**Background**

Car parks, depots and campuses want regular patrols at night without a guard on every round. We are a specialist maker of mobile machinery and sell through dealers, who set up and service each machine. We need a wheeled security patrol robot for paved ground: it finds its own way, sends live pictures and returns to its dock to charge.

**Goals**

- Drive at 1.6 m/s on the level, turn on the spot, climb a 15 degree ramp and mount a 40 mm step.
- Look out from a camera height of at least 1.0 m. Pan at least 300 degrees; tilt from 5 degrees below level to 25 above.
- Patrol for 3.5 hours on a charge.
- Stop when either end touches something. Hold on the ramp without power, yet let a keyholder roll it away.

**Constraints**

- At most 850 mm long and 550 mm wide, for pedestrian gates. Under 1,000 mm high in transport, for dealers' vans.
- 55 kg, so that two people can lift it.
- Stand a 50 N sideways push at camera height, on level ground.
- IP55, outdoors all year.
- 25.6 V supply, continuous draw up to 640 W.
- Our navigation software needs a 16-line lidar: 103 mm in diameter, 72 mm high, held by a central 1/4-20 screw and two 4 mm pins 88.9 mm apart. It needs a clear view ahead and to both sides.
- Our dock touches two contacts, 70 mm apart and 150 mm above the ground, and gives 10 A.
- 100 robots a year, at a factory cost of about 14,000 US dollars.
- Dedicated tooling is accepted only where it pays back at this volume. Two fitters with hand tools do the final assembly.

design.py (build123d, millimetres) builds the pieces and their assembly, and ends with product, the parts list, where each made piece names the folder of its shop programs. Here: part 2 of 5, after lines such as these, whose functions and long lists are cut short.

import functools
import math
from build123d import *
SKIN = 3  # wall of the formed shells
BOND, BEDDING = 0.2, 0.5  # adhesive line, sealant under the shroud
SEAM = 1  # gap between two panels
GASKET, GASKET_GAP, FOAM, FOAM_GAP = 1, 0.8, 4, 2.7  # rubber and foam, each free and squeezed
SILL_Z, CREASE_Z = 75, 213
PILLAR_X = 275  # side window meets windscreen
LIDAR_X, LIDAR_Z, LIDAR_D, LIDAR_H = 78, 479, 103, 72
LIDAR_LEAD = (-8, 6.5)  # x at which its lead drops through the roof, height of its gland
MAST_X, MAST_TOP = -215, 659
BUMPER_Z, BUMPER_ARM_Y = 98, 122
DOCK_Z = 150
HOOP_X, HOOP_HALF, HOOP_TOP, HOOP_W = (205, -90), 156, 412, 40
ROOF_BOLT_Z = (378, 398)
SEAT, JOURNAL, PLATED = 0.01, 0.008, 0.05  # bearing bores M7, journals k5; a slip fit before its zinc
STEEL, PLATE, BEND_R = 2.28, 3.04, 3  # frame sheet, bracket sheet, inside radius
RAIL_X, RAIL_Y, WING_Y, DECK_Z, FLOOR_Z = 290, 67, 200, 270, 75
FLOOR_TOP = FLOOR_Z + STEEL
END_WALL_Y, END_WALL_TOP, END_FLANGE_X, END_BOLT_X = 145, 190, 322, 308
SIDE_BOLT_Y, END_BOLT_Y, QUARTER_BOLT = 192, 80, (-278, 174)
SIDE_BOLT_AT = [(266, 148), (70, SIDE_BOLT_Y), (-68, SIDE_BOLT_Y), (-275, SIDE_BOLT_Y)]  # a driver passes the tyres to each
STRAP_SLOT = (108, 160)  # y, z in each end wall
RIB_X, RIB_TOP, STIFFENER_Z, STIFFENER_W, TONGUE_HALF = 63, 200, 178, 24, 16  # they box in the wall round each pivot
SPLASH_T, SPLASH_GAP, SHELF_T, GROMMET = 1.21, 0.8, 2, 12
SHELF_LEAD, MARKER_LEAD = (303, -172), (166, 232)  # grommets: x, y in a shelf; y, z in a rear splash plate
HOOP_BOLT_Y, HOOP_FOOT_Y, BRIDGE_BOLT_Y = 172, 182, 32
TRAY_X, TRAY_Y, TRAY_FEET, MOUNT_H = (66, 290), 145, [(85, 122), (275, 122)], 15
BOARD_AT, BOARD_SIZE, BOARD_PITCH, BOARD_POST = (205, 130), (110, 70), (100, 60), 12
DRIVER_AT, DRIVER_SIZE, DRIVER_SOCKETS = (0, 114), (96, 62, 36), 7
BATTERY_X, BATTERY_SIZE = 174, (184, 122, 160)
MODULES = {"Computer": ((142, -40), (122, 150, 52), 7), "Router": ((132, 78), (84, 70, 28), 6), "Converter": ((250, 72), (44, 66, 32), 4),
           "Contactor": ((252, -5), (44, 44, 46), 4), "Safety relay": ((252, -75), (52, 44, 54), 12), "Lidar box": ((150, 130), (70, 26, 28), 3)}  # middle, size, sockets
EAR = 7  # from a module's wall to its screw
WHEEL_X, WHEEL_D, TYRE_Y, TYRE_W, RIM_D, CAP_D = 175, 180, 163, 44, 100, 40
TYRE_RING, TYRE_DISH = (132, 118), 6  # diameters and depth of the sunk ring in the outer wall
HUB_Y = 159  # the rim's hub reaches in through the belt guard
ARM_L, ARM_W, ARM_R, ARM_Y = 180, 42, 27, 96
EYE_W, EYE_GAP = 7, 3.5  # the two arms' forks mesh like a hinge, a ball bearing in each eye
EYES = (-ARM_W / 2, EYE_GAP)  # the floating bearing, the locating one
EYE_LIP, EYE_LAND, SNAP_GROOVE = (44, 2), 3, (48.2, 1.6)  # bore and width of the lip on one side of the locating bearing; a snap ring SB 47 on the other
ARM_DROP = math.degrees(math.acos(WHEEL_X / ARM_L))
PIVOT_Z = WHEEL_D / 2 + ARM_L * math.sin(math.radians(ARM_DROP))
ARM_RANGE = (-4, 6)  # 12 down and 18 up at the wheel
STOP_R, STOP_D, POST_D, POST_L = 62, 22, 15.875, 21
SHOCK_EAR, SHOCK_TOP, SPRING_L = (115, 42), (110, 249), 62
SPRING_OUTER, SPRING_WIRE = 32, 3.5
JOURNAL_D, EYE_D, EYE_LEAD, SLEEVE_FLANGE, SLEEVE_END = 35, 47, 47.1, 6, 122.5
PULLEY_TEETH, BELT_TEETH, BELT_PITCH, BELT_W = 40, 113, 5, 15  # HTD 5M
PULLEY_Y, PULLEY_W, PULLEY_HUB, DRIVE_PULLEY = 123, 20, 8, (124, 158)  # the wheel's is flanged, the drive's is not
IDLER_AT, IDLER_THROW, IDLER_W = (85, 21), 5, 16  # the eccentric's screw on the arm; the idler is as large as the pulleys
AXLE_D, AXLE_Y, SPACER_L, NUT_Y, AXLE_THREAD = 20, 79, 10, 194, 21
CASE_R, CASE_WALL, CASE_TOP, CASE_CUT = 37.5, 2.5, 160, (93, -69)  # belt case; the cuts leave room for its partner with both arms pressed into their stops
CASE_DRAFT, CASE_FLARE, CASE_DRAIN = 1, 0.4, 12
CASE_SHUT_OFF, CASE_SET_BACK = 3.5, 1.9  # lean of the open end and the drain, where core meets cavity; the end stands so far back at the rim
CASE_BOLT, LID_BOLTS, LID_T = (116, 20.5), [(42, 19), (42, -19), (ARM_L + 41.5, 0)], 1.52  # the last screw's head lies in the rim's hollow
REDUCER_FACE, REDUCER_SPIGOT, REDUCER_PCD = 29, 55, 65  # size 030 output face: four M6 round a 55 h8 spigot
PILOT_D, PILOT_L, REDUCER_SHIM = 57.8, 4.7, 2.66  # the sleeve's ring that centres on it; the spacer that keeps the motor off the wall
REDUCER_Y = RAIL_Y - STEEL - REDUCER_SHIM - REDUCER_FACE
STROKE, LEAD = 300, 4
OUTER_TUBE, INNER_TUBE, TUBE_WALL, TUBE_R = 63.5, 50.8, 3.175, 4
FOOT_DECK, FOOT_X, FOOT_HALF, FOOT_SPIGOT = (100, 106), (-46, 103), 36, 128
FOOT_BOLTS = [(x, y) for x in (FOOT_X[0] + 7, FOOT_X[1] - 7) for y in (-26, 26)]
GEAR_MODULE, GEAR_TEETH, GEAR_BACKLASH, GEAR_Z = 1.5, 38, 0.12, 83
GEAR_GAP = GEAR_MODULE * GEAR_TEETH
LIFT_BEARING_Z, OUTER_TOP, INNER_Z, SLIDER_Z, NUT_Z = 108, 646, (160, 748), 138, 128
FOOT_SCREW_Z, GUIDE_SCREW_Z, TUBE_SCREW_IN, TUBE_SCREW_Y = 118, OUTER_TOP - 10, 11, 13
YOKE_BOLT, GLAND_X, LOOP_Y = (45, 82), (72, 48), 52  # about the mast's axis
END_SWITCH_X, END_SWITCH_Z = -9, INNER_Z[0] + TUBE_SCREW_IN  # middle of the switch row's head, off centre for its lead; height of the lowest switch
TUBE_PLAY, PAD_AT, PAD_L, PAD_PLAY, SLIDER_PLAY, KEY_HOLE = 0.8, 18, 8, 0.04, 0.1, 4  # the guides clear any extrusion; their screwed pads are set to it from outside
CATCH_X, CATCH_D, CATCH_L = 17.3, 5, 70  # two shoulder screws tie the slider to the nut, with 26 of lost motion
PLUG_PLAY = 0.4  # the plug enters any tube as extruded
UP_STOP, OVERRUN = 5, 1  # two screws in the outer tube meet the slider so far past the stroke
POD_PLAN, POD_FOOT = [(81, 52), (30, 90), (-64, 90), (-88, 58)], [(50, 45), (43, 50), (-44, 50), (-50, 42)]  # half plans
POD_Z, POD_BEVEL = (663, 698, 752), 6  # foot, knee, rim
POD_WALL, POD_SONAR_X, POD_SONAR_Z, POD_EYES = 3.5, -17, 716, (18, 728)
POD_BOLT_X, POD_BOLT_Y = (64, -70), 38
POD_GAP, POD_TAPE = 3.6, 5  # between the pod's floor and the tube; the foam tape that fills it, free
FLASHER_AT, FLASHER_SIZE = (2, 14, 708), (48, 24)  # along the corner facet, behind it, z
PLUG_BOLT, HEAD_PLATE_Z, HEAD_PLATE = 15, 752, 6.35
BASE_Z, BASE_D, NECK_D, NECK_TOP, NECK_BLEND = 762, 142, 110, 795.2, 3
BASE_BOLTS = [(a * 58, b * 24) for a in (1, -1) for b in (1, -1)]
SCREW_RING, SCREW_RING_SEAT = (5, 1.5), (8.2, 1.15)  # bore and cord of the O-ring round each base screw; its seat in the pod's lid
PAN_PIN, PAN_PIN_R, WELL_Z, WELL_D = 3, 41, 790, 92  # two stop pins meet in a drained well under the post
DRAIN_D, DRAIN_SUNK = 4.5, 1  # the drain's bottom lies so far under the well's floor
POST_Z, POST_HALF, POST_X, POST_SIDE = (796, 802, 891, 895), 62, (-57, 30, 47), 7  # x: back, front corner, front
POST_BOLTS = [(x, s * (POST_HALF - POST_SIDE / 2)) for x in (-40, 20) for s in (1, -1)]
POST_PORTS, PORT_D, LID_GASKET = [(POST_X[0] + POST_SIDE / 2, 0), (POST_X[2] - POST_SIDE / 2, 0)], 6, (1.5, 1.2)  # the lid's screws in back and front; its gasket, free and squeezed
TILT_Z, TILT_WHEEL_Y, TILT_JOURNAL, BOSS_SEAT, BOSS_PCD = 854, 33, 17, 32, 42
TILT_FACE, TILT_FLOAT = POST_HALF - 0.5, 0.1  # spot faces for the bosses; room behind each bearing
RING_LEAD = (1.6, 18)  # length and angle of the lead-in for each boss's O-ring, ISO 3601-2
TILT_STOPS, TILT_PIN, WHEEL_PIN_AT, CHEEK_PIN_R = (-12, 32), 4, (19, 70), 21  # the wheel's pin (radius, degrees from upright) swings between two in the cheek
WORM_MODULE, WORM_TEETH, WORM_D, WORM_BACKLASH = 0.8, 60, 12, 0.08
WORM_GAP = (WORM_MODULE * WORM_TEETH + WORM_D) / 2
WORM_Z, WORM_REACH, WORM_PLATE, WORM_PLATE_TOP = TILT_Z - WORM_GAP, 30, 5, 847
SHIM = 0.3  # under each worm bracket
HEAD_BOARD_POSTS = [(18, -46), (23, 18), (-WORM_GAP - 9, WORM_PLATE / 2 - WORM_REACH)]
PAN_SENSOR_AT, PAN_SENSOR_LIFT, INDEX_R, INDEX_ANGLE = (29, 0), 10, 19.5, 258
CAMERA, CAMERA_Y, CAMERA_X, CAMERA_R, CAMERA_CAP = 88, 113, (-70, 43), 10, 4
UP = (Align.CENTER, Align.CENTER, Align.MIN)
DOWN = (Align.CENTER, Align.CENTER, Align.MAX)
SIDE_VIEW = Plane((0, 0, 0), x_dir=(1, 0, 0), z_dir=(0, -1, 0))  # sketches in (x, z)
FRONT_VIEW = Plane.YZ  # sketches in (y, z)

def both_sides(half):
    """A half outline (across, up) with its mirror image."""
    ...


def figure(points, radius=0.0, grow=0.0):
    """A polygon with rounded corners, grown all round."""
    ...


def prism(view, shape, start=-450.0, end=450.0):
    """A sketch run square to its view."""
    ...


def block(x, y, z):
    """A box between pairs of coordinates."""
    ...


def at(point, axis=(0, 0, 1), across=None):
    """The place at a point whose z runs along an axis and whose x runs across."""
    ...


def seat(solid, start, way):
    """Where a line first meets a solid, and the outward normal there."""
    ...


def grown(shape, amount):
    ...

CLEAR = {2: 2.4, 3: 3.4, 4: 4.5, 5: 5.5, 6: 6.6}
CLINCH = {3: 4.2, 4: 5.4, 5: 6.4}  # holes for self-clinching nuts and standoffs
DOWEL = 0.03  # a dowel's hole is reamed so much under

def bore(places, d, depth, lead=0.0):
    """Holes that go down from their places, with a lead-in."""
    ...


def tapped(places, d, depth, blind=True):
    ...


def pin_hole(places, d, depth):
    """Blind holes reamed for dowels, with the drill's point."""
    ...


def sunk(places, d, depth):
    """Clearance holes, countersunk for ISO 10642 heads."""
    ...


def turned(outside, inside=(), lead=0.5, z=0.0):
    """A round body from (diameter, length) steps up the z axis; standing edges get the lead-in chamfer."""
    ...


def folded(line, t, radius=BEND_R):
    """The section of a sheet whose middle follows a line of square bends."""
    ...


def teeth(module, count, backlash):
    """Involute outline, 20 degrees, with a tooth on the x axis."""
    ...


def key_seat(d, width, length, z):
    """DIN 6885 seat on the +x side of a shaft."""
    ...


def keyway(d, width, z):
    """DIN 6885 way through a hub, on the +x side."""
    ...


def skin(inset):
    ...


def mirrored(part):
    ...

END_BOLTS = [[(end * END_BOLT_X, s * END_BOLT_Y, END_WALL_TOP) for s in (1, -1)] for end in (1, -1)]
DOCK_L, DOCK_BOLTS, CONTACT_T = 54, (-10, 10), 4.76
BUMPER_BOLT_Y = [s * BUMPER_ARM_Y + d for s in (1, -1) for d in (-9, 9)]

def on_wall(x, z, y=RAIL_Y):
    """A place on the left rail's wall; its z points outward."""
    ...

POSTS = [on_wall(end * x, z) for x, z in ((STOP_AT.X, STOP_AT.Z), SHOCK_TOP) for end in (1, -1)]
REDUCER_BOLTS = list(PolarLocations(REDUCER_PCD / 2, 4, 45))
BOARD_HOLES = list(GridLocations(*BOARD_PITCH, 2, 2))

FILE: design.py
WING_NUTS = {5: [*((x, HOOP_BOLT_Y) for x in HOOP_X), *((MAST_X + s * YOKE_BOLT[0], YOKE_BOLT[1]) for s in (1, -1))],  # thread: x, y on the left wing
             4: [(s * (DRIVER_SIZE[0] / 2 + EAR), DRIVER_AT[1]) for s in (1, -1)],
             3: [(p.position.X - BOARD_AT[0], p.position.Y + BOARD_AT[1]) for p in BOARD_HOLES]}


def pilot_hole():
    """Takes the sleeve's ring, with a notch for each of the reducer's screws."""
    with BuildSketch() as hole:
        Circle(PILOT_D / 2 + 0.2)
        for angle in (45, 135):
            SlotCenterToCenter(REDUCER_PCD, CLEAR[6], rotation=angle)
    return hole.sketch


def ears(size):
    return [Pos(s * (size[0] / 2 + EAR), 0, 0) for s in (1, -1)]


@functools.cache
def make_side_rail_left():
    """Wall and wing; every hole in the wing is filled, so the wheel's spray stays below."""
    mid, deck = RAIL_Y - STEEL / 2, lambda points: [Pos(x, y, DECK_Z) for x, y in points]
    with BuildPart() as rail:
        add(prism(FRONT_VIEW, folded([(mid, FLOOR_Z - 4), (mid, DECK_Z - STEEL / 2), (WING_Y, DECK_Z - STEEL / 2)], STEEL), -RAIL_X, RAIL_X))
        add(prism(Plane.XY, figure([(PILLAR_X - 6, WING_Y), (RAIL_X, WING_Y), (PILLAR_X - SEAM, WING_Y + 10), (PILLAR_X - 6, WING_Y + 10)]), DECK_Z - STEEL, DECK_Z))  # up to the windscreen
        for s in (1, -1):  # beyond the axles the wall ends level with the floor, so that it clears a kerb
            add(prism(SIDE_VIEW, figure([(s * (WHEEL_X - 50), FLOOR_Z - 5), (s * WHEEL_X, FLOOR_Z), (s * (RAIL_X - 3), FLOOR_Z), (s * (RAIL_X + 1), FLOOR_Z + 4), (s * (RAIL_X + 1), FLOOR_Z - 5)])), mode=Mode.SUBTRACT)
        extrude(on_wall(0, PIVOT_Z) * pilot_hole(), amount=STEEL, dir=(0, -1, 0), mode=Mode.SUBTRACT)
        bore(POSTS, 12.2, STEEL)
        bore(deck([*SIDE_BOLT_AT, QUARTER_BOLT]), 5.5, STEEL)
        bore(deck(TRAY_FEET), CLEAR[4], STEEL)
        for size, points in WING_NUTS.items():
            bore(deck(points), CLINCH[size], STEEL)
    return rail.part


def make_side_rail_right():
    return mirrored(make_side_rail_left())


def make_rib():
    """Ties the two walls together beside the pivots; water passes its corners."""
    half = RAIL_Y - STEEL
    with BuildPart() as rib:
        add(prism(Plane.XY, figure(both_sides([(half - 10, FLOOR_TOP), (half, FLOOR_TOP + 10), (half, RIB_TOP)])), 0, STEEL))
        add(prism(Plane.XY, figure(both_sides([(half - 23, FLOOR_TOP + 23), (half - 23, RIB_TOP - 23)]), 10), 0, STEEL), mode=Mode.SUBTRACT)
    return rib.part


def make_stiffener():
    """Its tongue roofs the gap between the two belt cases."""
    edge = RAIL_Y + STIFFENER_W
    with BuildPart() as bar:
        add(prism(Plane.XY, figure(both_sides([(RIB_X + 7, RAIL_Y), (RIB_X + 7, RAIL_Y + 8), (RIB_X - 25, edge), (TONGUE_HALF, edge + 10), (TONGUE_HALF, CASE_TOP + 2)])), 0, STEEL))
    return bar.part


def make_splash_plate(end):
    """Shuts a wheel well at the nose (1) or the tail (-1); its x and y are the robot's y and z."""
    low, high = END_WALL_TOP - 14, DECK_Z - STEEL
    edge = [(round(seat(skin(SKIN + SPLASH_GAP), (end * RAIL_X, 400, z), (0, -1, 0))[0].Y, 1), z) for z in (low + 12, CREASE_Z, high)]
    if end > 0:  # the windscreen laps over this corner
        edge[-1:] = [(edge[-1][0], high - 7), (edge[-1][0] - 5, high)]
    with BuildPart() as plate:
        add(prism(Plane.XY, figure([(RAIL_Y, low), (END_WALL_Y, low), (END_WALL_Y + 12, low + 12), *edge, (RAIL_Y + BEND_R, high), (RAIL_Y, high - BEND_R)]), 0, SPLASH_T))
        if end < 0:
            bore([Pos(*MARKER_LEAD, SPLASH_T)], GROMMET, SPLASH_T)
    return plate.part


BATTERY_BOLTS = [(BATTERY_X + s * (BATTERY_SIZE[0] / 2 + 8), y) for s in (1, -1) for y in (-40, 40)]


def make_floor():
    end, lip = RAIL_X - STEEL / 2, BUMPER_Z + 14 - FLOOR_Z
    with BuildPart() as floor:
        add(prism(SIDE_VIEW, folded([(-end, lip), (-end, STEEL / 2), (end, STEEL / 2), (end, lip)], STEEL), STEEL - RAIL_Y, RAIL_Y - STEEL))
        bore([Pos(x, y, STEEL) for x, y in BATTERY_BOLTS], CLEAR[5], STEEL)
        bore([Pos(MAST_X + x, y, STEEL) for x, y in FOOT_BOLTS], CLEAR[6], STEEL)
        bore([Pos(x, 0, STEEL) for x in (-85, 55)], 8, STEEL)  # drains
    return floor.part


def make_end_wall():
    mid, low, high = RAIL_X + STEEL / 2, BUMPER_Z - STEEL / 2, END_WALL_TOP - STEEL / 2
    face = lambda y, z: at((RAIL_X + STEEL, y, z), (1, 0, 0))
    with BuildPart() as wall:
        add(prism(SIDE_VIEW, folded([(END_FLANGE_X, low), (mid, low), (mid, high), (END_FLANGE_X, high)], STEEL), -END_WALL_Y, END_WALL_Y))
        bore([Pos(END_BOLT_X, y, BUMPER_Z) for y in BUMPER_BOLT_Y], CLEAR[4], STEEL)
        bore([Pos(p) for p in END_BOLTS[0]], 5.5, STEEL)
        bore([Pos(x, y, BUMPER_Z) for x, y, _ in END_BOLTS[0]], 11, STEEL)  # way for the driver
        bore([face(0, DOCK_Z + z) for z in DOCK_BOLTS], CLINCH[5], STEEL)
        bore([face(y, DOCK_Z) for y in (-46, 46)], GROMMET, STEEL)  # leads
        with BuildSketch(FRONT_VIEW.offset(RAIL_X)):  # air leaves here behind the nose; the dock block shuts them at the tail
            with Locations((-25, DOCK_Z), (25, DOCK_Z)), GridLocations(8, 0, 3, 1):
                SlotOverall(28, 4, rotation=90)
            with Locations(*((s * STRAP_SLOT[0], STRAP_SLOT[1]) for s in (1, -1))):  # for lifting and towing straps
                SlotOverall(50, 14)
        extrude(amount=STEEL, mode=Mode.SUBTRACT)
    return wall.part


def make_post():
    """Welded into the wall: it carries a shock, or stops an arm."""
    with BuildPart() as post:
        add(turned([(12, 2), (POST_D, POST_L)], z=-2))
        tapped([Pos(0, 0, POST_L)], 6, 13)
    return post.part


def make_hoop():
    leg, top, foot = HOOP_HALF - PLATE / 2, HOOP_TOP - PLATE / 2, DECK_Z + PLATE / 2
    with BuildPart() as hoop:
        add(prism(FRONT_VIEW, folded([(-HOOP_FOOT_Y, foot), (-leg, foot), (-leg, top), (leg, top), (leg, foot), (HOOP_FOOT_Y, foot)], PLATE, 4), -HOOP_W / 2, HOOP_W / 2))
        for s in (1, -1):
            bore([Pos(0, s * HOOP_BOLT_Y, DECK_Z + PLATE)], CLEAR[5], PLATE)
            bore([Pos(0, s * BRIDGE_BOLT_Y, HOOP_TOP)], CLINCH[5], PLATE)
            bore([at((0, s * HOOP_HALF, z), (0, s, 0)) for z in ROOF_BOLT_Z], CLINCH[5], PLATE)
    return hoop.part


LIDAR_DOWELS = [Pos(LIDAR_X, s * 44.45, LIDAR_Z) for s in (1, -1)]  # VLP-16 foot: two 4 mm pins, one round and one diamond, and a 1/4-20 screw
BRIDGE_LEAD, BRIDGE_GROMMET = Pos(LIDAR_LEAD[0], 0, HOOP_TOP + PLATE), 18


def make_lidar_bridge():
    foot, top, a, b = HOOP_TOP + PLATE / 2, LIDAR_Z - PLATE / 2, LIDAR_X - 61, LIDAR_X + 61
    with BuildPart() as bridge:
        add(prism(SIDE_VIEW, folded([(HOOP_X[1] - 15, foot), (a, foot), (a, top), (b, top), (b, foot), (HOOP_X[0] + 15, foot)], PLATE, 4), -54, 54))
        bore([Pos(x, s * BRIDGE_BOLT_Y, HOOP_TOP + PLATE) for x in HOOP_X for s in (1, -1)], CLEAR[5], PLATE)
        bore([Pos(LIDAR_X, 0, LIDAR_Z)], 6.8, PLATE)
        bore([BRIDGE_LEAD], BRIDGE_GROMMET, PLATE)  # its plug passes here
        bore(LIDAR_DOWELS, 3.97, PLATE)
    return bridge.part


def make_tray():
    with BuildPart() as tray:
        with BuildSketch():
            with Locations((sum(TRAY_X) / 2, 0)):
                RectangleRounded(TRAY_X[1] - TRAY_X[0], 2 * TRAY_Y, 10)
            with Locations(MODULES["Computer"][0]):  # air reaches its base
                RectangleRounded(90, 116, 10, mode=Mode.SUBTRACT)
        extrude(amount=PLATE)
        bore([Pos(x, s * y, PLATE) for x, y in TRAY_FEET for s in (1, -1)], CLEAR[4], PLATE)
        bore([Pos(*middle, PLATE) * ear for middle, size, _ in MODULES.values() for ear in ears(size)], CLINCH[4], PLATE)
    return tray.part


def make_yoke():
    """Half of the column's collar, about the mast's axis: two are pushed hard against the tube and screwed to the wings."""
    (x, y), half = YOKE_BOLT, OUTER_TUBE / 2
    with BuildPart() as yoke:
        with BuildSketch():
            add(figure([(18, -y - 9), (x + 8, -y - 9), (x + 8, LOOP_Y - 12), (GLAND_X[0] + 12, LOOP_Y - 12), (GLAND_X[0] + 12, LOOP_Y + 12), (x + 8, LOOP_Y + 12), (x + 8, y + 9), (18, y + 9)], 4))
            Rectangle(2 * half, 2 * half + 0.3, mode=Mode.SUBTRACT)
        extrude(amount=PLATE)
        bore([Pos(x, s * y, PLATE) for s in (1, -1)], CLEAR[6], PLATE)
        bore([Pos(a, LOOP_Y, PLATE) for a in GLAND_X], 16.3, PLATE)
    return yoke.part


# ---------------------------------------------------------------- drive and suspension; turned pieces have z = the robot's y
CLIP_Y = ARM_Y - EYES[0]
SHAFT_BEARING_Y, SHAFT_D = 112, 15
REDUCER_KEY, PULLEY_KEY, AXLE_KEY = (5, 25, REDUCER_Y + 8), (5, 25, sum(DRIVE_PULLEY) / 2), (6, 63, PULLEY_Y + 35.5)  # width, length, middle
IDLER_SPAN = ((BELT_TEETH - PULLEY_TEETH) * BELT_PITCH - ARM_L) / 2
IDLER = (ARM_L / 2, math.sqrt(IDLER_SPAN ** 2 - (ARM_L / 2) ** 2))  # in a taut belt of the nominal length
ECCENTRIC_TURN = math.degrees(math.atan2(IDLER[0] - IDLER_AT[0], IDLER_AT[1] - IDLER[1]))
ARM_FACE = ARM_Y + ARM_W / 2


def make_pivot_sleeve():
    """Its ring centres it on the reducer's spigot, so the drive shaft runs true in both."""
    start, flange, shoulder, recess = RAIL_Y - PILOT_L, RAIL_Y + SLEEVE_FLANGE, ARM_Y + EYES[0], 2.7
    with BuildPart() as sleeve:
        add(turned([(PILOT_D, PILOT_L), (82, SLEEVE_FLANGE), (38.4, shoulder - flange), (JOURNAL_D - 0.04, SLEEVE_END - shoulder)],
                   [(REDUCER_SPIGOT + 0.03, recess), (23, SHAFT_BEARING_Y - start - recess), (28 - SEAT, SLEEVE_END - SHAFT_BEARING_Y)], 0.4, start))
        add(turned([(40, 1.6)], [(33, 1.6)], 0, CLIP_Y), mode=Mode.SUBTRACT)  # DIN 471 groove
        bore([Pos(0, 0, SHAFT_BEARING_Y + 8.3)], 29.4, 1.3)  # DIN 472 groove
        sunk([Pos(0, 0, flange) * p for p in REDUCER_BOLTS], 6, SLEEVE_FLANGE)
    return sleeve.part


def make_reducer_spacer():
    with BuildPart() as spacer:
        with BuildSketch():
            Circle(39.5)
            add(pilot_hole(), mode=Mode.SUBTRACT)
        extrude(amount=REDUCER_SHIM)
    return spacer.part


def make_drive_shaft():
    start, end = REDUCER_Y - 16, DRIVE_PULLEY[1] - 0.5
    with BuildPart() as shaft:
        add(turned([(14 - PLATED, SHAFT_BEARING_Y - 6 - start), (18, 6), (SHAFT_D + JOURNAL, 7), (SHAFT_D - PLATED, end - SHAFT_BEARING_Y - 7)], z=start))
        key_seat(14, *REDUCER_KEY)
        key_seat(SHAFT_D, *PULLEY_KEY)
        tapped([Pos(0, 0, end)], 5, 11)
    return shaft.part


def make_shaft_spacer():
    length = DRIVE_PULLEY[0] - SHAFT_BEARING_Y - 7
    return turned([(18.4, length)], [(SHAFT_D + 0.1, length)], 0.3)


def fork_slot():
    """Between an arm's two eyes, in its x and z."""
    low, high = EYES[0] + EYE_W, EYES[1] - EYE_LAND
    with BuildSketch() as slot:
        with Locations((0, (low + high) / 2)):
            SlotCenterToCenter(2 * ARM_R + 2, high - low)
    return slot.sketch


def make_swing_arm():
    """One piece for all four: turned end for end, its fork meshes with its partner's. The two bearings stand 24.5 apart, so 55 N m in a turn put 2.2 kN on each, of 4 allowed.

    One lies between a lip and a snap ring, and holds the arm sideways."""
    half, (x, y), (lip_d, lip), shoulder = ARM_W / 2, SHOCK_EAR, EYE_LIP, EYES[1] + EYE_W
    swing = [STOP_R * math.sin(math.radians(-a)) for a in ARM_RANGE]
    with BuildPart() as arm:
        with BuildSketch(Plane.XY.offset(-half)):
            with Locations((ARM_L / 2, 0)):
                SlotCenterToCenter(ARM_L, 2 * ARM_R)
        extrude(amount=ARM_W)
        add(block((-40, ARM_R + 3), (-40, 40), (shoulder + lip, half)), mode=Mode.SUBTRACT)
        add(prism(SIDE_VIEW, fork_slot()), mode=Mode.SUBTRACT)
        with BuildSketch(Plane.XY.offset(-half)):  # ear for the shock
            with Locations((x, y)):
                Circle(11)
            add(figure([(x - 11, y), (x + 11, y), (x + 11, 0), (x - 11, 0)]))
            add(figure([(x - 30, ARM_R), (x + 30, ARM_R), (x + 30, 0), (x - 30, 0)]))
            fillet([v for v in vertices() if abs(v.Y - ARM_R) < 0.01 and abs(v.X - x) < 12], 7)
        extrude(amount=half - 8)
        with BuildSketch(Plane.XY.offset(-half)):
            with Locations((STOP_R, sum(swing) / 2)):  # the stop post's window
                RectangleRounded(STOP_D + 6, STOP_D + swing[0] - swing[1], 7)
            with Locations((123, 0)):
                RectangleRounded(48, 26, 9)
        extrude(amount=ARM_W, mode=Mode.SUBTRACT)
        bore([at((0, 0, -half), (0, 0, -1))], EYE_D - SEAT, half + shoulder, 0.4)
        bore([Pos(0, 0, shoulder + lip)], lip_d, lip)
        bore([Pos(0, 0, EYES[1])], *SNAP_GROOVE)
        bore([Pos(0, 0, EYES[1])], EYE_LEAD, EYE_LAND)
        bore([at((ARM_L, 0, -half), (0, 0, -1))], 42 - SEAT, ARM_W - 4, 0.6)
        bore([Pos(ARM_L, 0, half)], 36, 4)
        add(Pos(ARM_L, 0, 0) * turned([(44.5, 1.85)], (), 0, 4 - half - 1.85), mode=Mode.SUBTRACT)  # DIN 472 groove
        tapped([Pos(x, y, -8)], 6, half - 8, blind=False)
        tapped([at((CASE_BOLT[0], s * CASE_BOLT[1], z * half), (0, 0, z)) for s in (1, -1) for z in (1, -1)], 4, 9)
        tapped([at((*IDLER_AT, z * half), (0, 0, z)) for z in (1, -1)], 6, 15)
    return arm.part


def make_eccentric(belt_y):
    """Carries the idler inside a belt; half a turn with a pin spanner takes the belt's path from 562.8 to 567.4."""
    foot = belt_y - 6 - ARM_FACE
    with BuildPart() as bush:
        add(turned([(25.4, foot), (20 + JOURNAL, 12)], lead=0.4))
        bore([Pos(0, IDLER_THROW, foot + 12)], CLEAR[6], foot + 12)
        with Locations(Pos(0, -IDLER_THROW - 0.5, foot + 6)):  # for the spanner's pin
            Cylinder(2, 6, align=UP, mode=Mode.SUBTRACT)
            Cone(0, 2, 1.2, align=DOWN, mode=Mode.SUBTRACT)
    return bush.part


def case_outline(grow=0.0):
    """Round both pulleys and the idler at its highest, in the arm's x and y."""
    return figure([(0, 0), (ARM_L, 0), (IDLER_AT[0], IDLER_AT[1] + IDLER_THROW)], grow=CASE_R + grow)


def case_reach(hole):
    """All but the partner's sector and a hole round the pivot."""
    top, bottom = ((70 * math.cos(math.radians(a)), 70 * math.sin(math.radians(a))) for a in CASE_CUT)
    with BuildSketch() as reach:
        add(figure([(0, 0), bottom, (250, bottom[1]), (250, top[1]), top]))
        Circle(hole / 2, mode=Mode.SUBTRACT)
    return reach.sketch


CASE_DEEP = CASE_TOP - ARM_FACE


def case_hollow():
    """What the case leaves free: its inside, its open end and the drain under the axle, all with draft."""
    with BuildSketch(Plane.XY.offset(CASE_DEEP)) as end:
        Circle(CASE_R + 12)
        add(grown(case_reach(2 * ARM_R + 6), -CASE_SET_BACK), mode=Mode.SUBTRACT)
    with BuildSketch(Plane.XY.offset(CASE_DEEP)) as drain:
        with Locations((ARM_L, 0)), PolarLocations(CASE_R, 1, ARM_DROP - 90):
            Rectangle(6 * CASE_WALL, CASE_DRAIN)
    with BuildPart() as room:
        extrude(Pos(0, 0, CASE_DEEP) * case_outline(CASE_FLARE), amount=CASE_DEEP - CASE_WALL, dir=(0, 0, -1), taper=CASE_DRAFT)
        fillet(room.edges().group_by(Axis.Z)[0], 1.2)
        extrude(end.sketch, amount=CASE_DEEP, dir=(0, 0, -1), taper=CASE_SHUT_OFF)
        extrude(drain.sketch, amount=CASE_DEEP - CASE_WALL, dir=(0, 0, -1), taper=CASE_SHUT_OFF)
    return room.part


@functools.cache
def make_trailing_case():
    """A moulded tray on the arm's outer face; the guard closes it from end to end, and water and grit leave at its lowest point."""
    *posts, ear = [Pos(x, y, 0) for x, y in LID_BOLTS]
    with BuildPart() as case:
        extrude(Pos(0, 0, CASE_DEEP) * case_outline(CASE_FLARE + CASE_WALL), amount=CASE_DEEP, dir=(0, 0, -1), taper=CASE_DRAFT)
        with Locations(ear * Pos(0, 0, CASE_DEEP)):
            Cone(3, 3.3, 12, align=DOWN)
        add(case_hollow(), mode=Mode.SUBTRACT)
        with Locations(*posts):
            Cone(4, 3.2, CASE_DEEP, align=UP)
            Cone(2.2, 1.6, CASE_DEEP - 13, align=UP, mode=Mode.SUBTRACT)
        fillet([e for e in edges().filter_by(GeomType.CIRCLE) if abs(e.center().Z - CASE_WALL) < 0.01 and 3 < e.radius < 4], 0.8)
        bore([Pos(ARM_L, 0, CASE_WALL)], 30, CASE_WALL)
        bore([Pos(*IDLER_AT, CASE_WALL)], 37, CASE_WALL)
        bore([Pos(CASE_BOLT[0], s * CASE_BOLT[1], CASE_WALL) for s in (1, -1)], CLEAR[4], CASE_WALL)
        with Locations(*(p * Pos(0, 0, CASE_DEEP) for p in (*posts, ear))):
            Cone(1.1, 1.2, 10, align=DOWN, mode=Mode.SUBTRACT)
    return case.part


def make_leading_case():
    with BuildPart() as case:
        add(make_trailing_case().mirror(Plane.XY))
    return case.part


def make_belt_guard():
    with BuildPart() as lid:
        with BuildSketch():
            add(case_outline(CASE_FLARE + CASE_WALL))
            add(case_reach(26), mode=Mode.INTERSECT)
            with Locations(LID_BOLTS[2]):
                Circle(4.5)
        extrude(amount=LID_T)
        bore([Pos(ARM_L, 0, LID_T)], RIM_HUB + 1.5, LID_T)
        bore([Pos(x, y, LID_T) for x, y in LID_BOLTS], CLEAR[3], LID_T)
    return lid.part


def make_axle():
    seats = 24 + SPACER_L
    with BuildPart() as axle:
        add(turned([(26, 3), (AXLE_D + JOURNAL, seats), (AXLE_D - PLATED, NUT_Y - 1 - AXLE_Y - seats), (13.4, 4), (16, AXLE_THREAD)], z=AXLE_Y - 3))  # M16 end with its relief
        key_seat(AXLE_D, *AXLE_KEY)
    return axle.part


def make_pulley_spacer():
    """Outside a leading wheel's pulley, inside a trailing one's."""
    length = HUB_Y - PULLEY_Y - PULLEY_W - PULLEY_HUB
    with BuildPart() as spacer:
        add(turned([(37, length)], [(AXLE_D + 0.1, length)], 0.4))
        add(keyway(AXLE_D, 6, (0, length)), mode=Mode.SUBTRACT)
    return spacer.part


def make_axle_spacer():
    return turned([(25.4, SPACER_L)], [(AXLE_D + 0.1, SPACER_L)], 0.4)


def make_pivot_spacer():
    return turned([(38.4, EYE_GAP)], [(JOURNAL_D + 0.1, EYE_GAP)], 0.3)


def make_end_washer():
    return turned([(24, PLATE)], [(CLEAR[5], PLATE)], 0)


RIM_FACE, RIM_HUB, RIM_HOLLOW, RIM_WALL = TYRE_Y + TYRE_W + 5, 44, 42, 4


def make_rim():
    with BuildPart() as rim:
        add(turned([(RIM_HUB, TYRE_Y - HUB_Y), (RIM_D, RIM_FACE - TYRE_Y)], [(AXLE_D, NUT_Y - HUB_Y), (36, RIM_FACE - NUT_Y)], z=HUB_Y))
        with BuildSketch(Plane.XZ):  # the dish's bevel
            Polygon((RIM_D / 2, RIM_FACE - 5), (RIM_D / 2, RIM_FACE), (RIM_D / 2 - 7, RIM_FACE), align=None)
        revolve(axis=Axis.Z, mode=Mode.SUBTRACT)
        add(turned([(RIM_D - 2 * RIM_WALL, RIM_HOLLOW)], [(RIM_HUB, RIM_HOLLOW)], 0, HUB_Y), mode=Mode.SUBTRACT)  # hollow back
        add(keyway(AXLE_D, 6, (HUB_Y, NUT_Y)), mode=Mode.SUBTRACT)
    return rim.part


def make_tyre():
    r, bead, floor = WHEEL_D / 2, RIM_D / 2 + 0.1, TYRE_W - TYRE_DISH
    with BuildPart() as tyre:
        with BuildSketch(Plane.XZ):
            add(figure([(bead, 0), (r - 9, 0), (r, 5), (r, TYRE_W - 5), (r - 9, TYRE_W), *((d / 2, floor) for d in TYRE_RING), (bead, TYRE_W)]))
            fillet([v for v in vertices() if v.X > r - 1], 5)
        revolve(axis=Axis.Z)
        with PolarLocations((r + bead) / 2 - 1, 16):  # cushion holes from the inner side
            Cone(8.5, 7.4, floor - 7, align=UP, mode=Mode.SUBTRACT)
    return tyre.part


def make_hub_cap():
    with BuildPart() as cap:
        add(turned([(35.7, 8), (CAP_D, 11)], [(29, 15), (0, 4)], 0.8, RIM_FACE - 8))
        add(turned([(40, 2.8)], [(32.7, 2.8)], 0, RIM_FACE - 5.4), mode=Mode.SUBTRACT)  # an O-ring holds it in the rim
    return cap.part


def make_shock_spring():
    return turned([(SPRING_OUTER, SPRING_L)], [(SPRING_OUTER - 2 * SPRING_WIRE, SPRING_L)], 0)


# ---------------------------------------------------------------- lift, about the mast's axis
OUTER_BORE, INNER_BORE = OUTER_TUBE - 2 * TUBE_WALL, INNER_TUBE - 2 * TUBE_WALL  # the spigots of foot and slider are milled 0.15 under the bore as measured on each lot of tube
LIFT_MOTOR_BOLTS = list(PolarLocations(14, 4, 45))
MAGNET_POCKET = (8.2, 3.3)
CABLE_SLOT, CABLE_SLOT_W = (FOOT_SPIGOT - 6, INNER_Z[0] + STROKE + 4), 14
CATCHES = [Pos(s * CATCH_X, 0, SLIDER_Z) for s in (1, -1)]

def square(side, z, radius=TUBE_R):
    with BuildPart() as bar:
        with BuildSketch(Plane.XY.offset(z[0])):
            RectangleRounded(side, side, radius)
        extrude(amount=z[1] - z[0])
    return bar.part


def on_faces(side, z, across):
    """Places on the front and rear faces of a square tube; their z points outward."""
    return [at((s * side / 2, y, z), (s, 0, 0)) for s in (1, -1) for y in across]


def pads(side, z, stagger=0):
    """Two places on each face of a square; their z points outward."""
    return [Rot(0, 0, 90 * k) * at((side / 2, s * PAD_AT, z + k % 2 * stagger), (1, 0, 0)) for k in range(4) for s in (1, -1)]


def slider_pads(side):
    return pads(side, SLIDER_Z + 6, 10)


def up_stops():
    return on_faces(OUTER_TUBE, INNER_Z[0] + STROKE + OVERRUN + UP_STOP / 2, (0,))


def foot_screws(side):
    return [at((x, s * side / 2, FOOT_SCREW_Z), (0, s, 0)) for s in (1, -1) for x in (-20, 20)]


def make_lift_foot():
    """A bridge over the gears, with the motor's seat and a spigot for the column."""
    with BuildPart() as foot:
        add(block(FOOT_X, (-FOOT_HALF, FOOT_HALF), (FLOOR_TOP, FOOT_DECK[1])))
        add(block((FOOT_X[0] + 14, FOOT_X[1] - 14), (-50, 50), (FLOOR_TOP, FOOT_DECK[0])), mode=Mode.SUBTRACT)
        add(square(OUTER_BORE - 0.15, (FOOT_DECK[1], FOOT_SPIGOT)))
        chamfer(foot.edges().group_by(Axis.Z)[-1], 0.8)
        bore([Pos(0, 0, FOOT_SPIGOT)], 28 - SEAT, FOOT_SPIGOT - LIFT_BEARING_Z, 0.5)
        bore([Pos(0, 0, LIFT_BEARING_Z + 17.3)], 29.4, 1.3)  # DIN 472 groove
        bore([Pos(0, 0, FOOT_SPIGOT)], 23, 30)
        bore([Pos(GEAR_GAP, 0, FOOT_DECK[1])], 22, 6, 0.5)
        bore([Pos(GEAR_GAP, 0, FOOT_DECK[1]) * p for p in LIFT_MOTOR_BOLTS], CLEAR[3], 6)
        tapped([at((x, y, FLOOR_TOP), (0, 0, -1)) for x, y in FOOT_BOLTS], 6, 13)
        tapped(foot_screws(OUTER_BORE - 0.15), 5, 10)
    return foot.part


def make_lift_gear():
    with BuildPart() as gear:
        extrude(teeth(GEAR_MODULE, GEAR_TEETH, GEAR_BACKLASH), amount=8)
        add(turned([(19, 8)], lead=0, z=8))
        chamfer(gear.edges().group_by(Axis.Z)[-1], 0.5)
        bore([Pos(0, 0, 16)], 8, 16, 0.4)
        tapped([at((0, 9.5, 12), (0, 1, 0))], 4, 9.5, blind=False)
    return gear.part


def make_outer_tube():
    low, high = CABLE_SLOT
    with BuildPart() as tube:
        add(square(OUTER_TUBE, (FOOT_DECK[1], OUTER_TOP)))
        add(square(OUTER_BORE, (FOOT_DECK[1], OUTER_TOP), TUBE_R - TUBE_WALL), mode=Mode.SUBTRACT)
        with BuildSketch(SIDE_VIEW.offset(-OUTER_TUBE / 2)):  # the cable's slot
            with Locations((0, (low + high) / 2)):
                SlotOverall(high - low, CABLE_SLOT_W, rotation=90)
        extrude(amount=TUBE_WALL + 1, mode=Mode.SUBTRACT)
        bore(foot_screws(OUTER_TUBE), CLEAR[5], TUBE_WALL + 1)
        tapped(pads(OUTER_TUBE, GUIDE_SCREW_Z), 6, TUBE_WALL, blind=False)
        bore(slider_pads(OUTER_TUBE), KEY_HOLE, TUBE_WALL + 1)  # a key reaches the lowered slider's pads
        tapped(up_stops(), UP_STOP, TUBE_WALL, blind=False)
    return tube.part


def tube_screws(side, z):
    return on_faces(side, z, (-TUBE_SCREW_Y, TUBE_SCREW_Y))


def make_inner_tube():
    with BuildPart() as tube:
        add(square(INNER_TUBE, INNER_Z))
        add(square(INNER_BORE, INNER_Z, TUBE_R - TUBE_WALL), mode=Mode.SUBTRACT)
        bore(tube_screws(INNER_TUBE, INNER_Z[0] + TUBE_SCREW_IN) + tube_screws(INNER_TUBE, INNER_Z[1] - TUBE_SCREW_IN), CLEAR[4], TUBE_WALL)
        bore(on_faces(INNER_TUBE, POD_SONAR_Z - 8, (0,))[:1], GROMMET, TUBE_WALL)  # the pod's lead
    return tube.part


def make_slider():
    """Lower guide, of the tubes' metal so that its play holds when warm. It rests on the nut, under the catch screws' heads; the cable leaves through its keyhole."""
    top = INNER_Z[0] + 2 * TUBE_SCREW_IN
    with BuildPart() as slider:
        add(square(OUTER_BORE - TUBE_PLAY, (SLIDER_Z, INNER_Z[0])))
        add(square(INNER_BORE - 0.15, (INNER_Z[0], top)))
        bore([at((0, 0, SLIDER_Z), (0, 0, -1))], 26.6, top - SLIDER_Z)
        add(block((-7, 7), (0, 40), (SLIDER_Z, top)), mode=Mode.SUBTRACT)
        chamfer(slider.edges().group_by(Axis.Z)[-1], 0.8)
        bore([p * Rot(180, 0, 0) for p in CATCHES], CLEAR[CATCH_D], top - SLIDER_Z)
        tapped(slider_pads(OUTER_BORE - TUBE_PLAY), 6, PAD_L + 1)
        tapped(tube_screws(INNER_BORE - 0.15, INNER_Z[0] + TUBE_SCREW_IN), 4, 10)
        bore([at((0, -INNER_BORE / 2, END_SWITCH_Z), (0, -1, 0))], *MAGNET_POCKET)  # the inner tube shuts the magnet in
    return slider.part


def make_top_guide():
    """The pads pass through it, and hold it in the tube."""
    with BuildPart() as guide:
        add(square(OUTER_BORE - TUBE_PLAY, (OUTER_TOP - 20, OUTER_TOP)))
        add(square(OUTER_TUBE, (OUTER_TOP, OUTER_TOP + 5)))
        add(square(INNER_TUBE + TUBE_PLAY, (OUTER_TOP - 20, OUTER_TOP + 5)), mode=Mode.SUBTRACT)
        bore(pads(OUTER_BORE - TUBE_PLAY, GUIDE_SCREW_Z), CLEAR[6], 4)
    return guide.part


def make_mast_seal():
    """Foam, 6 thick: it wipes the tube, and the shroud squeezes it to 4 on the top guide."""
    with BuildPart() as seal:
        add(square(OUTER_TUBE + 6, (0, 6)))
        add(square(INNER_TUBE - 1, (0, 6), TUBE_R - 0.5), mode=Mode.SUBTRACT)
    return seal.part


PLUG_BOLTS = list(GridLocations(2 * PLUG_BOLT, 2 * PLUG_BOLT, 2, 2))


def make_tube_plug():
    with BuildPart() as plug:
        add(square(INNER_BORE - PLUG_PLAY, (INNER_Z[1] - 20, INNER_Z[1])))
        chamfer(plug.edges().group_by(Axis.Z)[0], 0.8)
        add(square(INNER_TUBE, (INNER_Z[1], HEAD_PLATE_Z)))
        bore([Pos(0, 0, HEAD_PLATE_Z)], 24, 24)
        tapped([Pos(0, 0, HEAD_PLATE_Z) * p for p in PLUG_BOLTS], 5, 8)
        tapped(tube_screws(INNER_BORE - PLUG_PLAY, INNER_Z[1] - TUBE_SCREW_IN), 4, 8)
    return plug.part


# ---------------------------------------------------------------- sensor pod, about the mast's axis
POD_BOLTS = [Pos(x, s * POD_BOLT_Y, 0) for x in POD_BOLT_X for s in (1, -1)]
CHIN = at(((POD_PLAN[0][0] + POD_FOOT[0][0]) / 2, 0, (POD_Z[0] + POD_Z[1]) / 2), (POD_Z[1] - POD_Z[0], 0, POD_FOOT[0][0] - POD_PLAN[0][0]), (0, 1, 0))
POD_FRONT = at((POD_PLAN[0][0], 0, POD_EYES[1]), (1, 0, 0), (0, 1, 0))
POD_SONARS = [at((POD_SONAR_X, s * POD_PLAN[1][1], POD_SONAR_Z), (0, s, 0)) for s in (1, -1)]


def flasher_place(s):
    """Upright behind a corner lens, left (1) or right (-1); its z looks out through it."""
    a, b = (Vector(x, s * y, FLASHER_AT[2]) for x, y in POD_PLAN[:2])
    return at((a + b) / 2, (b - a).cross(Vector(0, 0, s)), b - a) * Pos(FLASHER_AT[0], 0, -FLASHER_AT[1])


def whole_plan(half):
    return [*half, *((x, -y) for x, y in reversed(half))]


@functools.cache
def pod_body(inset):
    """Eight upright facets over eight that slope in to the foot."""
    knee, foot = ([Vector(x, y, z) for x, y in whole_plan(half)] for half, z in ((POD_PLAN, POD_Z[1]), (POD_FOOT, POD_Z[0])))
    with BuildPart() as body:
        add(block((-99, 99), (-99, 99), (POD_Z[0], POD_Z[2])))
        for a, b, low in zip(knee, knee[1:] + knee[:1], foot):
            for rise in (Vector(0, 0, 1), a - low):
                split(bisect_by=Plane(a, z_dir=(b - a).cross(rise)).offset(-inset), keep=Keep.BOTTOM)
    return body.part


def flasher_room(grow):
    """Where the left lens lies: the corner facet and the sloping cheek."""
    with BuildPart() as room:
        add(prism(FRONT_VIEW, figure([(47, 666), (54, 698), (54, 719), (99, 719), (99, 666)], grow=grow)))
        add(prism(SIDE_VIEW, figure([(-30, 666), (-30, 697), (32, 697), (32, 719), (95, 719), (95, 666)], grow=grow)), mode=Mode.INTERSECT)
    return room.part


def make_pod():
    z0, _, top = POD_Z
    with BuildPart() as pod:
        add(pod_body(0))
        add(pod_body(POD_WALL) & block((-99, 99), (-99, 99), (z0 + POD_WALL, top)), mode=Mode.SUBTRACT)
        for x, y, _ in (p.position for p in POD_BOLTS):  # bosses
            add(block((x - math.copysign(6, x), 2 * x), (y - 6, y + 6), (top - 13, top)) & pod_body(1))
        place, (half, high) = flasher_place(1), (side / 2 for side in FLASHER_SIZE)
        slot = place * block((-half - 0.2, half + 0.2), (-high, high + 1), (-0.15, 1.75))
        for s in (1, -1):  # slotted ribs hold each flasher board
            rib = ((place * block((s * (half - 2.5), s * (half + 3)), (-high - 3, high), (-2.2, 20))) & pod_body(2.6)) - slot
            add([rib, rib.mirror(Plane.XZ)])
        recess = flasher_room(0.3) - pod_body(2 + BOND)
        add([recess, recess.mirror(Plane.XZ)], mode=Mode.SUBTRACT)
        window = place * block((3 - half, half - 3), (-14, 9), (3, 25))  # the LEDs look straight out; the lens carries their light on to the cheek
        add([window, window.mirror(Plane.XZ)], mode=Mode.SUBTRACT)
        add(square(INNER_TUBE + 2 * POD_GAP, (z0, z0 + POD_WALL), TUBE_R + POD_GAP), mode=Mode.SUBTRACT)
        bore([Pos(0, 0, top) * p for p in POD_BOLTS], 5, 8)
        bore(POD_SONARS, 20.4, POD_WALL + 1)
        bore([POD_FRONT * Pos(s * POD_EYES[0], 0, 0) for s in (1, -1)], 15.6, POD_WALL + 1)
        bore([CHIN * Pos(s * 14, 0, 0) for s in (1, -1)], 12.6, POD_WALL + 1)
    return pod.part


@functools.cache
def make_red_lens():
    with BuildPart() as lens:
        add((pod_body(0) & flasher_room(0)) - pod_body(2))
    return lens.part


def make_blue_lens():
    return mirrored(make_red_lens())


def make_pod_lid():
    with BuildPart() as lid:
        add(prism(Plane.XY, figure(whole_plan(POD_PLAN)), POD_Z[2] + FOAM_GAP, BASE_Z))
        chamfer(lid.edges().group_by(Axis.Z)[-1], POD_BEVEL)
        add(prism(Plane.XY, head_plate_outline(0.4), HEAD_PLATE_Z, HEAD_PLATE_Z + HEAD_PLATE), mode=Mode.SUBTRACT)
        bore([Pos(0, 0, BASE_Z)], 60, 5)
        add(turned([(75.2, 1.55)], [(69.6, 1.55)], 0, BASE_Z - 1.55), mode=Mode.SUBTRACT)  # O-ring groove
        for d, depth in ((CLEAR[4], 5), SCREW_RING_SEAT):
            bore([Pos(x, y, BASE_Z) for x, y in BASE_BOLTS], d, depth)
    return lid.part


def make_pod_seal():
    z = (POD_Z[0], POD_Z[0] + 6)
    with BuildPart() as seal:
        add(square(INNER_TUBE + 2 * POD_TAPE, z, TUBE_R + POD_TAPE))
        add(square(INNER_TUBE, z), mode=Mode.SUBTRACT)
    return seal.part


def make_pod_gasket():
    with BuildPart() as gasket:
        extrude(figure(whole_plan(POD_PLAN)) - figure(whole_plan(POD_PLAN), grow=-POD_WALL), amount=FOAM)
    return gasket.part


def head_plate_outline(grow=0.0):
    with BuildSketch() as outline:
        with Locations((sum(POD_BOLT_X) / 2, 0)):
            RectangleRounded(POD_BOLT_X[0] - POD_BOLT_X[1] + 16 + 2 * grow, 2 * (POD_BOLT_Y + 8 + grow), 8 + grow)
    return outline.sketch


def make_head_plate():
    with BuildPart() as plate:
        extrude(head_plate_outline(), amount=HEAD_PLATE)
        top = Pos(0, 0, HEAD_PLATE)
        bore([top], 24, HEAD_PLATE)
        sunk([top * p for p in PLUG_BOLTS], 5, HEAD_PLATE)
        sunk([top * p for p in POD_BOLTS], 4, HEAD_PLATE)
        tapped([top * Pos(x, y, 0) for x, y in BASE_BOLTS], 4, HEAD_PLATE, blind=False)
    return plate.part


# ---------------------------------------------------------------- pan and tilt, about the mast's axis
BASE_FLOOR, PAN_BEARING_Z, PAN_SEAL_Z = 770, (776, 790), WELL_Z - 8  # the seal lies flush with the well's floor
DECK_CLIP_Z = (PAN_BEARING_Z[0] + 7, PAN_BEARING_Z[1] - 1.6)
SPINDLE_BOLTS = list(PolarLocations(18.5, 3))
BOSS_BOLTS = list(PolarLocations(BOSS_PCD / 2, 3, 90))
WHEEL_HUB, WHEEL_FACE, WHEEL_FLAT, JOURNAL_FLAT = 10, 8, 9.4, 7.9
WORM_LEAD, WORM_BORE = math.pi * WORM_MODULE, 17.5
# Stepper flanges: z along the shaft, x toward the worm wheel
PAN_MOTOR = at((-WORM_GAP, -WORM_REACH, WORM_Z), (0, 1, 0), (1, 0, 0))
TILT_MOTOR = at((-WORM_REACH, TILT_WHEEL_Y, WORM_Z), (1, 0, 0), (0, 0, 1))
BRACKETS = [at((-WORM_GAP, -WORM_REACH, WORM_Z), (0, 1, 0), (0, 0, 1)), TILT_MOTOR]
WORM_Z0, WORM_THREAD, WORM_SET_Z, STEADY = 6, (24, 34.5), 14, (38.55, 41.6)  # along the stepper's shaft from its flange
BRACKET_FOOT, BRACKET_HOLES = POST_Z[1] + SHIM - WORM_Z, [(9, WORM_PLATE / 2), (-9, WORM_PLATE / 2), (0, WORM_REACH)]
BRACKET_FEET = [Pos(BRACKET_FOOT, y, z) * Rot(0, -90, 0) for y, z in BRACKET_HOLES]
BRACKET_SUNK = 2  # counterbores under the deck
NEMA_BOLTS = list(GridLocations(31, 31, 2, 2))  # NEMA 17: four M3 on a 31 square, pilot 22
TILT_BOSSES = [at((0, s * TILT_FACE, TILT_Z), (0, s, 0), (-s, 0, 0)) for s in (1, -1)]
PAN_PINS = [Pos(PAN_PIN_R, 0, WELL_Z), Pos(-PAN_PIN_R, 0, POST_Z[0])]  # in the base, in the deck
WHEEL_PIN = Rot(0, 0, WHEEL_PIN_AT[1]) * Pos(WHEEL_PIN_AT[0], 0, WHEEL_FACE / 2)
PIN_MEETS = math.degrees(math.acos((WHEEL_PIN_AT[0] ** 2 + CHEEK_PIN_R ** 2 - TILT_PIN ** 2) / (2 * WHEEL_PIN_AT[0] * CHEEK_PIN_R)))
CHEEK_PINS = [at((0, TILT_FACE, TILT_Z), (0, 1, 0), (0, 0, 1)) * Rot(0, 0, WHEEL_PIN_AT[1] - stop + s * PIN_MEETS) * Pos(CHEEK_PIN_R, 0, 0) for stop, s in zip(TILT_STOPS, (1, -1))]


def make_pan_base():
    with BuildPart() as base:
        add(turned([(BASE_D, 4), (NECK_D, NECK_TOP - BASE_Z - 4)], [(25, BASE_FLOOR - BASE_Z), (66, PAN_SEAL_Z - BASE_FLOOR), (72, WELL_Z - PAN_SEAL_Z), (WELL_D, NECK_TOP - WELL_Z)], 0.8, BASE_Z))
        fillet([e for e in edges().filter_by(GeomType.CIRCLE) if abs(e.radius - NECK_D / 2) < 0.01 and e.arc_center.Z < BASE_FLOOR], NECK_BLEND)
        pin_hole(PAN_PINS[:1], PAN_PIN, 6)
        with Locations(at((1 - WELL_D / 2, 0, WELL_Z - DRAIN_SUNK + DRAIN_D / 2), (-1, 0, 0))):  # drain, with the drill's point
            Cylinder(DRAIN_D / 2, NECK_D - WELL_D, align=UP, mode=Mode.SUBTRACT)
            Cone(0, DRAIN_D / 2, 0.3 * DRAIN_D, align=DOWN, mode=Mode.SUBTRACT)
        sunk([Pos(x, y, BASE_Z + 4) for x, y in BASE_BOLTS], 4, 4)
        sunk([Pos(0, 0, BASE_Z) * p * Rot(180, 0, 0) for p in SPINDLE_BOLTS], 4, BASE_FLOOR - BASE_Z)
    return base.part


def make_pan_spindle():
    start, top, clip = BASE_Z + 2, WORM_Z + WHEEL_FACE / 2, PAN_BEARING_Z[1] + 7
    shoulder = WORM_Z - WHEEL_FACE / 2 - WHEEL_HUB
    with BuildPart() as spindle:
        add(turned([(24.96, BASE_FLOOR - start), (46, 5), (28.4, PAN_BEARING_Z[0] - BASE_FLOOR - 5), (25 + JOURNAL, clip + 3 - PAN_BEARING_Z[0]), (24, shoulder - clip - 3), (19.97, top - shoulder)], [(14, top - start)], z=start))
        add(turned([(30, 1.3)], [(23.9, 1.3)], 0, clip), mode=Mode.SUBTRACT)  # DIN 471 groove
        add(block((WHEEL_FLAT, 12), (-8, 8), (shoulder + 1.5, shoulder + 8.5)), mode=Mode.SUBTRACT)  # flat for the set screw
        tapped([Pos(0, 0, BASE_FLOOR + 5) * p for p in SPINDLE_BOLTS], 4, 5, blind=False)
    return spindle.part


def make_pan_spacer():
    length = PAN_BEARING_Z[1] - PAN_BEARING_Z[0] - 7
    return turned([(27.6, length)], [(25.1, length)], 0.3)


def post_outline(inset=0.0, side=None):
    """Plan of the post: a bowed front, thick cheeks."""
    back, corner, front = POST_X
    with BuildSketch() as outline:
        with BuildLine():
            Polyline((corner, POST_HALF), (back, POST_HALF), (back, -POST_HALF), (corner, -POST_HALF))
            ThreePointArc((corner, -POST_HALF), (front, 0), (corner, POST_HALF))
        make_face()
        fillet(outline.vertices(), 8)
        if inset:
            offset(amount=-inset)
            Rectangle(200, 2 * (POST_HALF - side), mode=Mode.INTERSECT)
    return outline.sketch


def make_pan_deck():
    """Floor of the post, with the hub that holds the pan bearings."""
    under, top = POST_Z[:2]
    with BuildPart() as deck:
        add(prism(Plane.XY, post_outline(), under, top))
        chamfer(deck.edges().group_by(Axis.Z)[0], 2)
        add(turned([(50, under - PAN_BEARING_Z[0])], lead=0, z=PAN_BEARING_Z[0]))
        chamfer(deck.edges().group_by(Axis.Z)[0], 0.8)
        bore([at((0, 0, PAN_BEARING_Z[0]), (0, 0, -1)), Pos(0, 0, top)], 37 - SEAT, top - PAN_BEARING_Z[0], 0.5)
        bore([Pos(0, 0, z + 1.6) for z in DECK_CLIP_Z], 39, 1.6)  # DIN 472 grooves: two circlips between the bearings hold the post both ways
        feet = [(bracket * foot).position for bracket in BRACKETS for foot in BRACKET_FEET]
        for d, depth in ((4, top - under), (8, BRACKET_SUNK)):  # wide holes: the pan bracket slides to set its mesh
            bore([at((p.X, p.Y, under), (0, 0, -1)) for p in feet], d, depth)
        bore([PAN_PINS[1] * Rot(180, 0, 0)], PAN_PIN - DOWEL, top - under)
        bore([Pos(x, y, top) for x, y in POST_BOLTS], CLEAR[3], top - under)
        tapped([Pos(x, y, top) for x, y in (*HEAD_BOARD_POSTS[:2], PAN_SENSOR_AT)], 3, top - under, blind=False)
    return deck.part


POST_ENDS, POST_LID_BOLTS = (POST_Z[1], POST_Z[2] - LID_GASKET[1]), POST_BOLTS + POST_PORTS


def post_section(grow=0.0):
    """The wall, with a screw port in the middle of back and front."""
    with BuildSketch() as section:
        add(post_outline())
        with BuildSketch(mode=Mode.SUBTRACT) as room:
            add(post_outline(3 + grow, POST_SIDE + grow))
            with Locations(*POST_PORTS):
                RectangleRounded(PORT_D + 2 * grow, PORT_D + 2 + 2 * grow, 2, mode=Mode.SUBTRACT)
    return section.sketch


def make_post_shell():
    """Cut from an extrusion; it stands metal to metal on the deck, bedded in flange sealant."""
    lead, angle = RING_LEAD
    with BuildPart() as post:
        add(prism(Plane.XY, post_section(), *POST_ENDS))
        bore([boss * Pos(0, 0, 1) for boss in TILT_BOSSES], 53, 1)
        bore(TILT_BOSSES, BOSS_SEAT, POST_SIDE)
        with Locations(*TILT_BOSSES):
            Cone(BOSS_SEAT / 2, BOSS_SEAT / 2 + lead * math.tan(math.radians(angle)), lead, align=DOWN, mode=Mode.SUBTRACT)
        bore(CHEEK_PINS, TILT_PIN - DOWEL, POST_SIDE)
        tapped([boss * p for boss in TILT_BOSSES for p in BOSS_BOLTS], 3, POST_SIDE, blind=False)
        tapped([at((x, y, z), (0, 0, way)) for bolts, z, way in zip((POST_BOLTS, POST_LID_BOLTS), POST_ENDS, (-1, 1)) for x, y in bolts], 3, 8)
    return post.part


def make_post_gasket():
    with BuildPart() as gasket:
        extrude(post_section(1), amount=LID_GASKET[0])
        bore([Pos(x, y, LID_GASKET[0]) for x, y in POST_LID_BOLTS], 3.2, LID_GASKET[0])
    return gasket.part


def make_post_lid():
    with BuildPart() as lid:
        add(prism(Plane.XY, post_outline(), *POST_Z[2:]))
        sunk([Pos(x, y, POST_Z[3]) for x, y in POST_LID_BOLTS], 3, POST_Z[3] - POST_Z[2])
    return lid.part


def make_worm_bracket():  # x is up
    """Holds the stepper; its steady catches the worm's tip, and takes its thrust away from the motor through a second race."""
    foot, top = BRACKET_FOOT, WORM_PLATE_TOP - WORM_Z
    with BuildPart() as bracket:
        add(block((foot, top), (-20.5, 20.5), (0, WORM_PLATE)))
        add(block((foot, foot + 10), (-5.5, 5.5), (0, STEADY[1])))
        add(block((foot, 5.5), (-5.5, 5.5), STEADY))
        fillet([e for e in edges().filter_by(Axis.X) if abs(e.center().Z - WORM_PLATE) < 0.01 and abs(e.center().Y) < 6], 7)
        bore([Pos(0, 0, WORM_PLATE)], 22, WORM_PLATE)
        bore([Pos(0, 0, STEADY[1])], 4.2, STEADY[1] - STEADY[0])
        bore([Pos(0, 0, WORM_PLATE) * p for p in NEMA_BOLTS], CLEAR[3], WORM_PLATE)
        tapped(BRACKET_FEET, 3, 7)
        tapped([Pos(top, s * 9, WORM_PLATE / 2) * Rot(0, 90, 0) for s in (1, -1)], 3, 7)
    return bracket.part


def make_bracket_shim():
    """Ground to suit, it sets the tilt worm's mesh whatever the post's sawn length."""
    with BuildPart() as shim:
        with BuildSketch():
            add(figure(both_sides([(20, -1), (20, WORM_PLATE + 1), (5.5, WORM_PLATE + 1), (5.5, STEADY[0])])))
        extrude(amount=SHIM)
        bore([Pos(x, y, SHIM) for x, y in BRACKET_HOLES], CLEAR[3], SHIM)
    return shim.part


@functools.cache
def make_worm():  # one start, right-handed
    tip, root, slope = WORM_D / 2 + WORM_MODULE, WORM_D / 2 - 1.25 * WORM_MODULE, math.tan(math.radians(20))
    start, end = WORM_THREAD
    half = lambda r: WORM_LEAD / 4 + (r - WORM_D / 2) * slope
    with BuildPart() as groove:
        with BuildSketch(Plane.XZ):
            add(figure([(root, -half(root)), (tip + 0.2, -half(tip + 0.2)), (tip + 0.2, half(tip + 0.2)), (root, half(root))]))
        with BuildLine():
            Helix(WORM_LEAD, WORM_LEAD, WORM_D / 2)
        sweep(is_frenet=True)
    with BuildPart() as worm:
        add(turned([(2 * tip, start - 4.5 - WORM_Z0), (2 * root - 0.4, 4.5), (2 * tip, end - start), (3.98, STEADY[1] - end)], [(5, WORM_BORE), (0, STEADY[1] - WORM_Z0 - WORM_BORE)], 0.3, WORM_Z0))
        with BuildSketch(Plane.XZ):  # both ends of the thread are chamfered to the root, so that it runs out blunt
            for z, inward in ((start, 1), (end, -1)):
                add(figure([(root, z), (tip + 1, z), (tip + 1, z + inward * (tip + 1 - root))]))
        revolve(axis=Axis.Z, mode=Mode.SUBTRACT)
        for k in range(-4, 4):
            add(Pos(0, 0, WORM_REACH + k * WORM_LEAD) * groove.part, mode=Mode.SUBTRACT)
        tapped([at((-tip, 0, WORM_SET_Z), (-1, 0, 0))], 3, tip, blind=False)
    return worm.part


@functools.cache
def make_worm_wheel():  # z = 0 in the middle of the teeth, hub below
    twist = math.degrees(WHEEL_FACE / 2 * WORM_MODULE / WORM_D / (WORM_MODULE * WORM_TEETH / 2))
    outline = teeth(WORM_MODULE, WORM_TEETH, WORM_BACKLASH)
    with BuildPart() as wheel:
        loft([Pos(0, 0, s * WHEEL_FACE / 2) * Rot(0, 0, s * twist) * outline for s in (-1, 1)], ruled=True)
        add(turned([(30, WHEEL_HUB)], lead=0, z=-WHEEL_FACE / 2 - WHEEL_HUB))
        bore([at((0, 0, -WHEEL_FACE / 2 - WHEEL_HUB), (0, 0, -1))], 20, WHEEL_FACE + WHEEL_HUB, 0.5)
        tapped([at((15, 0, -WHEEL_FACE / 2 - WHEEL_HUB / 2), (1, 0, 0))], 4, 8, blind=False)
        bore([Rot(0, 0, INDEX_ANGLE) * Pos(INDEX_R, 0, WHEEL_FACE / 2)], 3, WHEEL_FACE)  # the one home mark: tilt 0, pan -102
        pin_hole([WHEEL_PIN], TILT_PIN, 5.5)  # blind, so the sensors do not see it
    return wheel.part


TILT_SHOULDER, TILT_END = TILT_FACE - 6, CAMERA_Y - CAMERA / 2 + 10


def make_tilt_shaft():  # z along the robot's y, x up
    hub = TILT_WHEEL_Y - WHEEL_FACE / 2 - WHEEL_HUB / 2
    with BuildPart() as shaft:
        ends = [(TILT_JOURNAL - 0.03, TILT_END - TILT_SHOULDER - 5), (TILT_JOURNAL + JOURNAL, 5)]
        add(turned([*ends, (19.6, TILT_SHOULDER), (19.97, TILT_SHOULDER), *ends[::-1]], z=-TILT_END))
        Cone(19.6 / 2, 19.97 / 2, 2, align=DOWN)  # lead-in to the worm wheel's seat
        for s in (1, -1):
            bore([at((0, 0, s * TILT_END), (0, 0, s))], 11, TILT_END, 0.5)
        with BuildSketch(Plane.YZ):  # the cables' window
            SlotOverall(30, 9, rotation=90)
        extrude(amount=12, mode=Mode.SUBTRACT)
        add(block((WHEEL_FLAT, 12), (-8, 8), (hub - 3.5, hub + 3.5)), mode=Mode.SUBTRACT)  # flats for the set screws
        for s in (1, -1):
            add(block((-8, 8), (JOURNAL_FLAT, 12), (s * (TILT_END - 8.5), s * (TILT_END - 1.5))), mode=Mode.SUBTRACT)
    return shaft.part
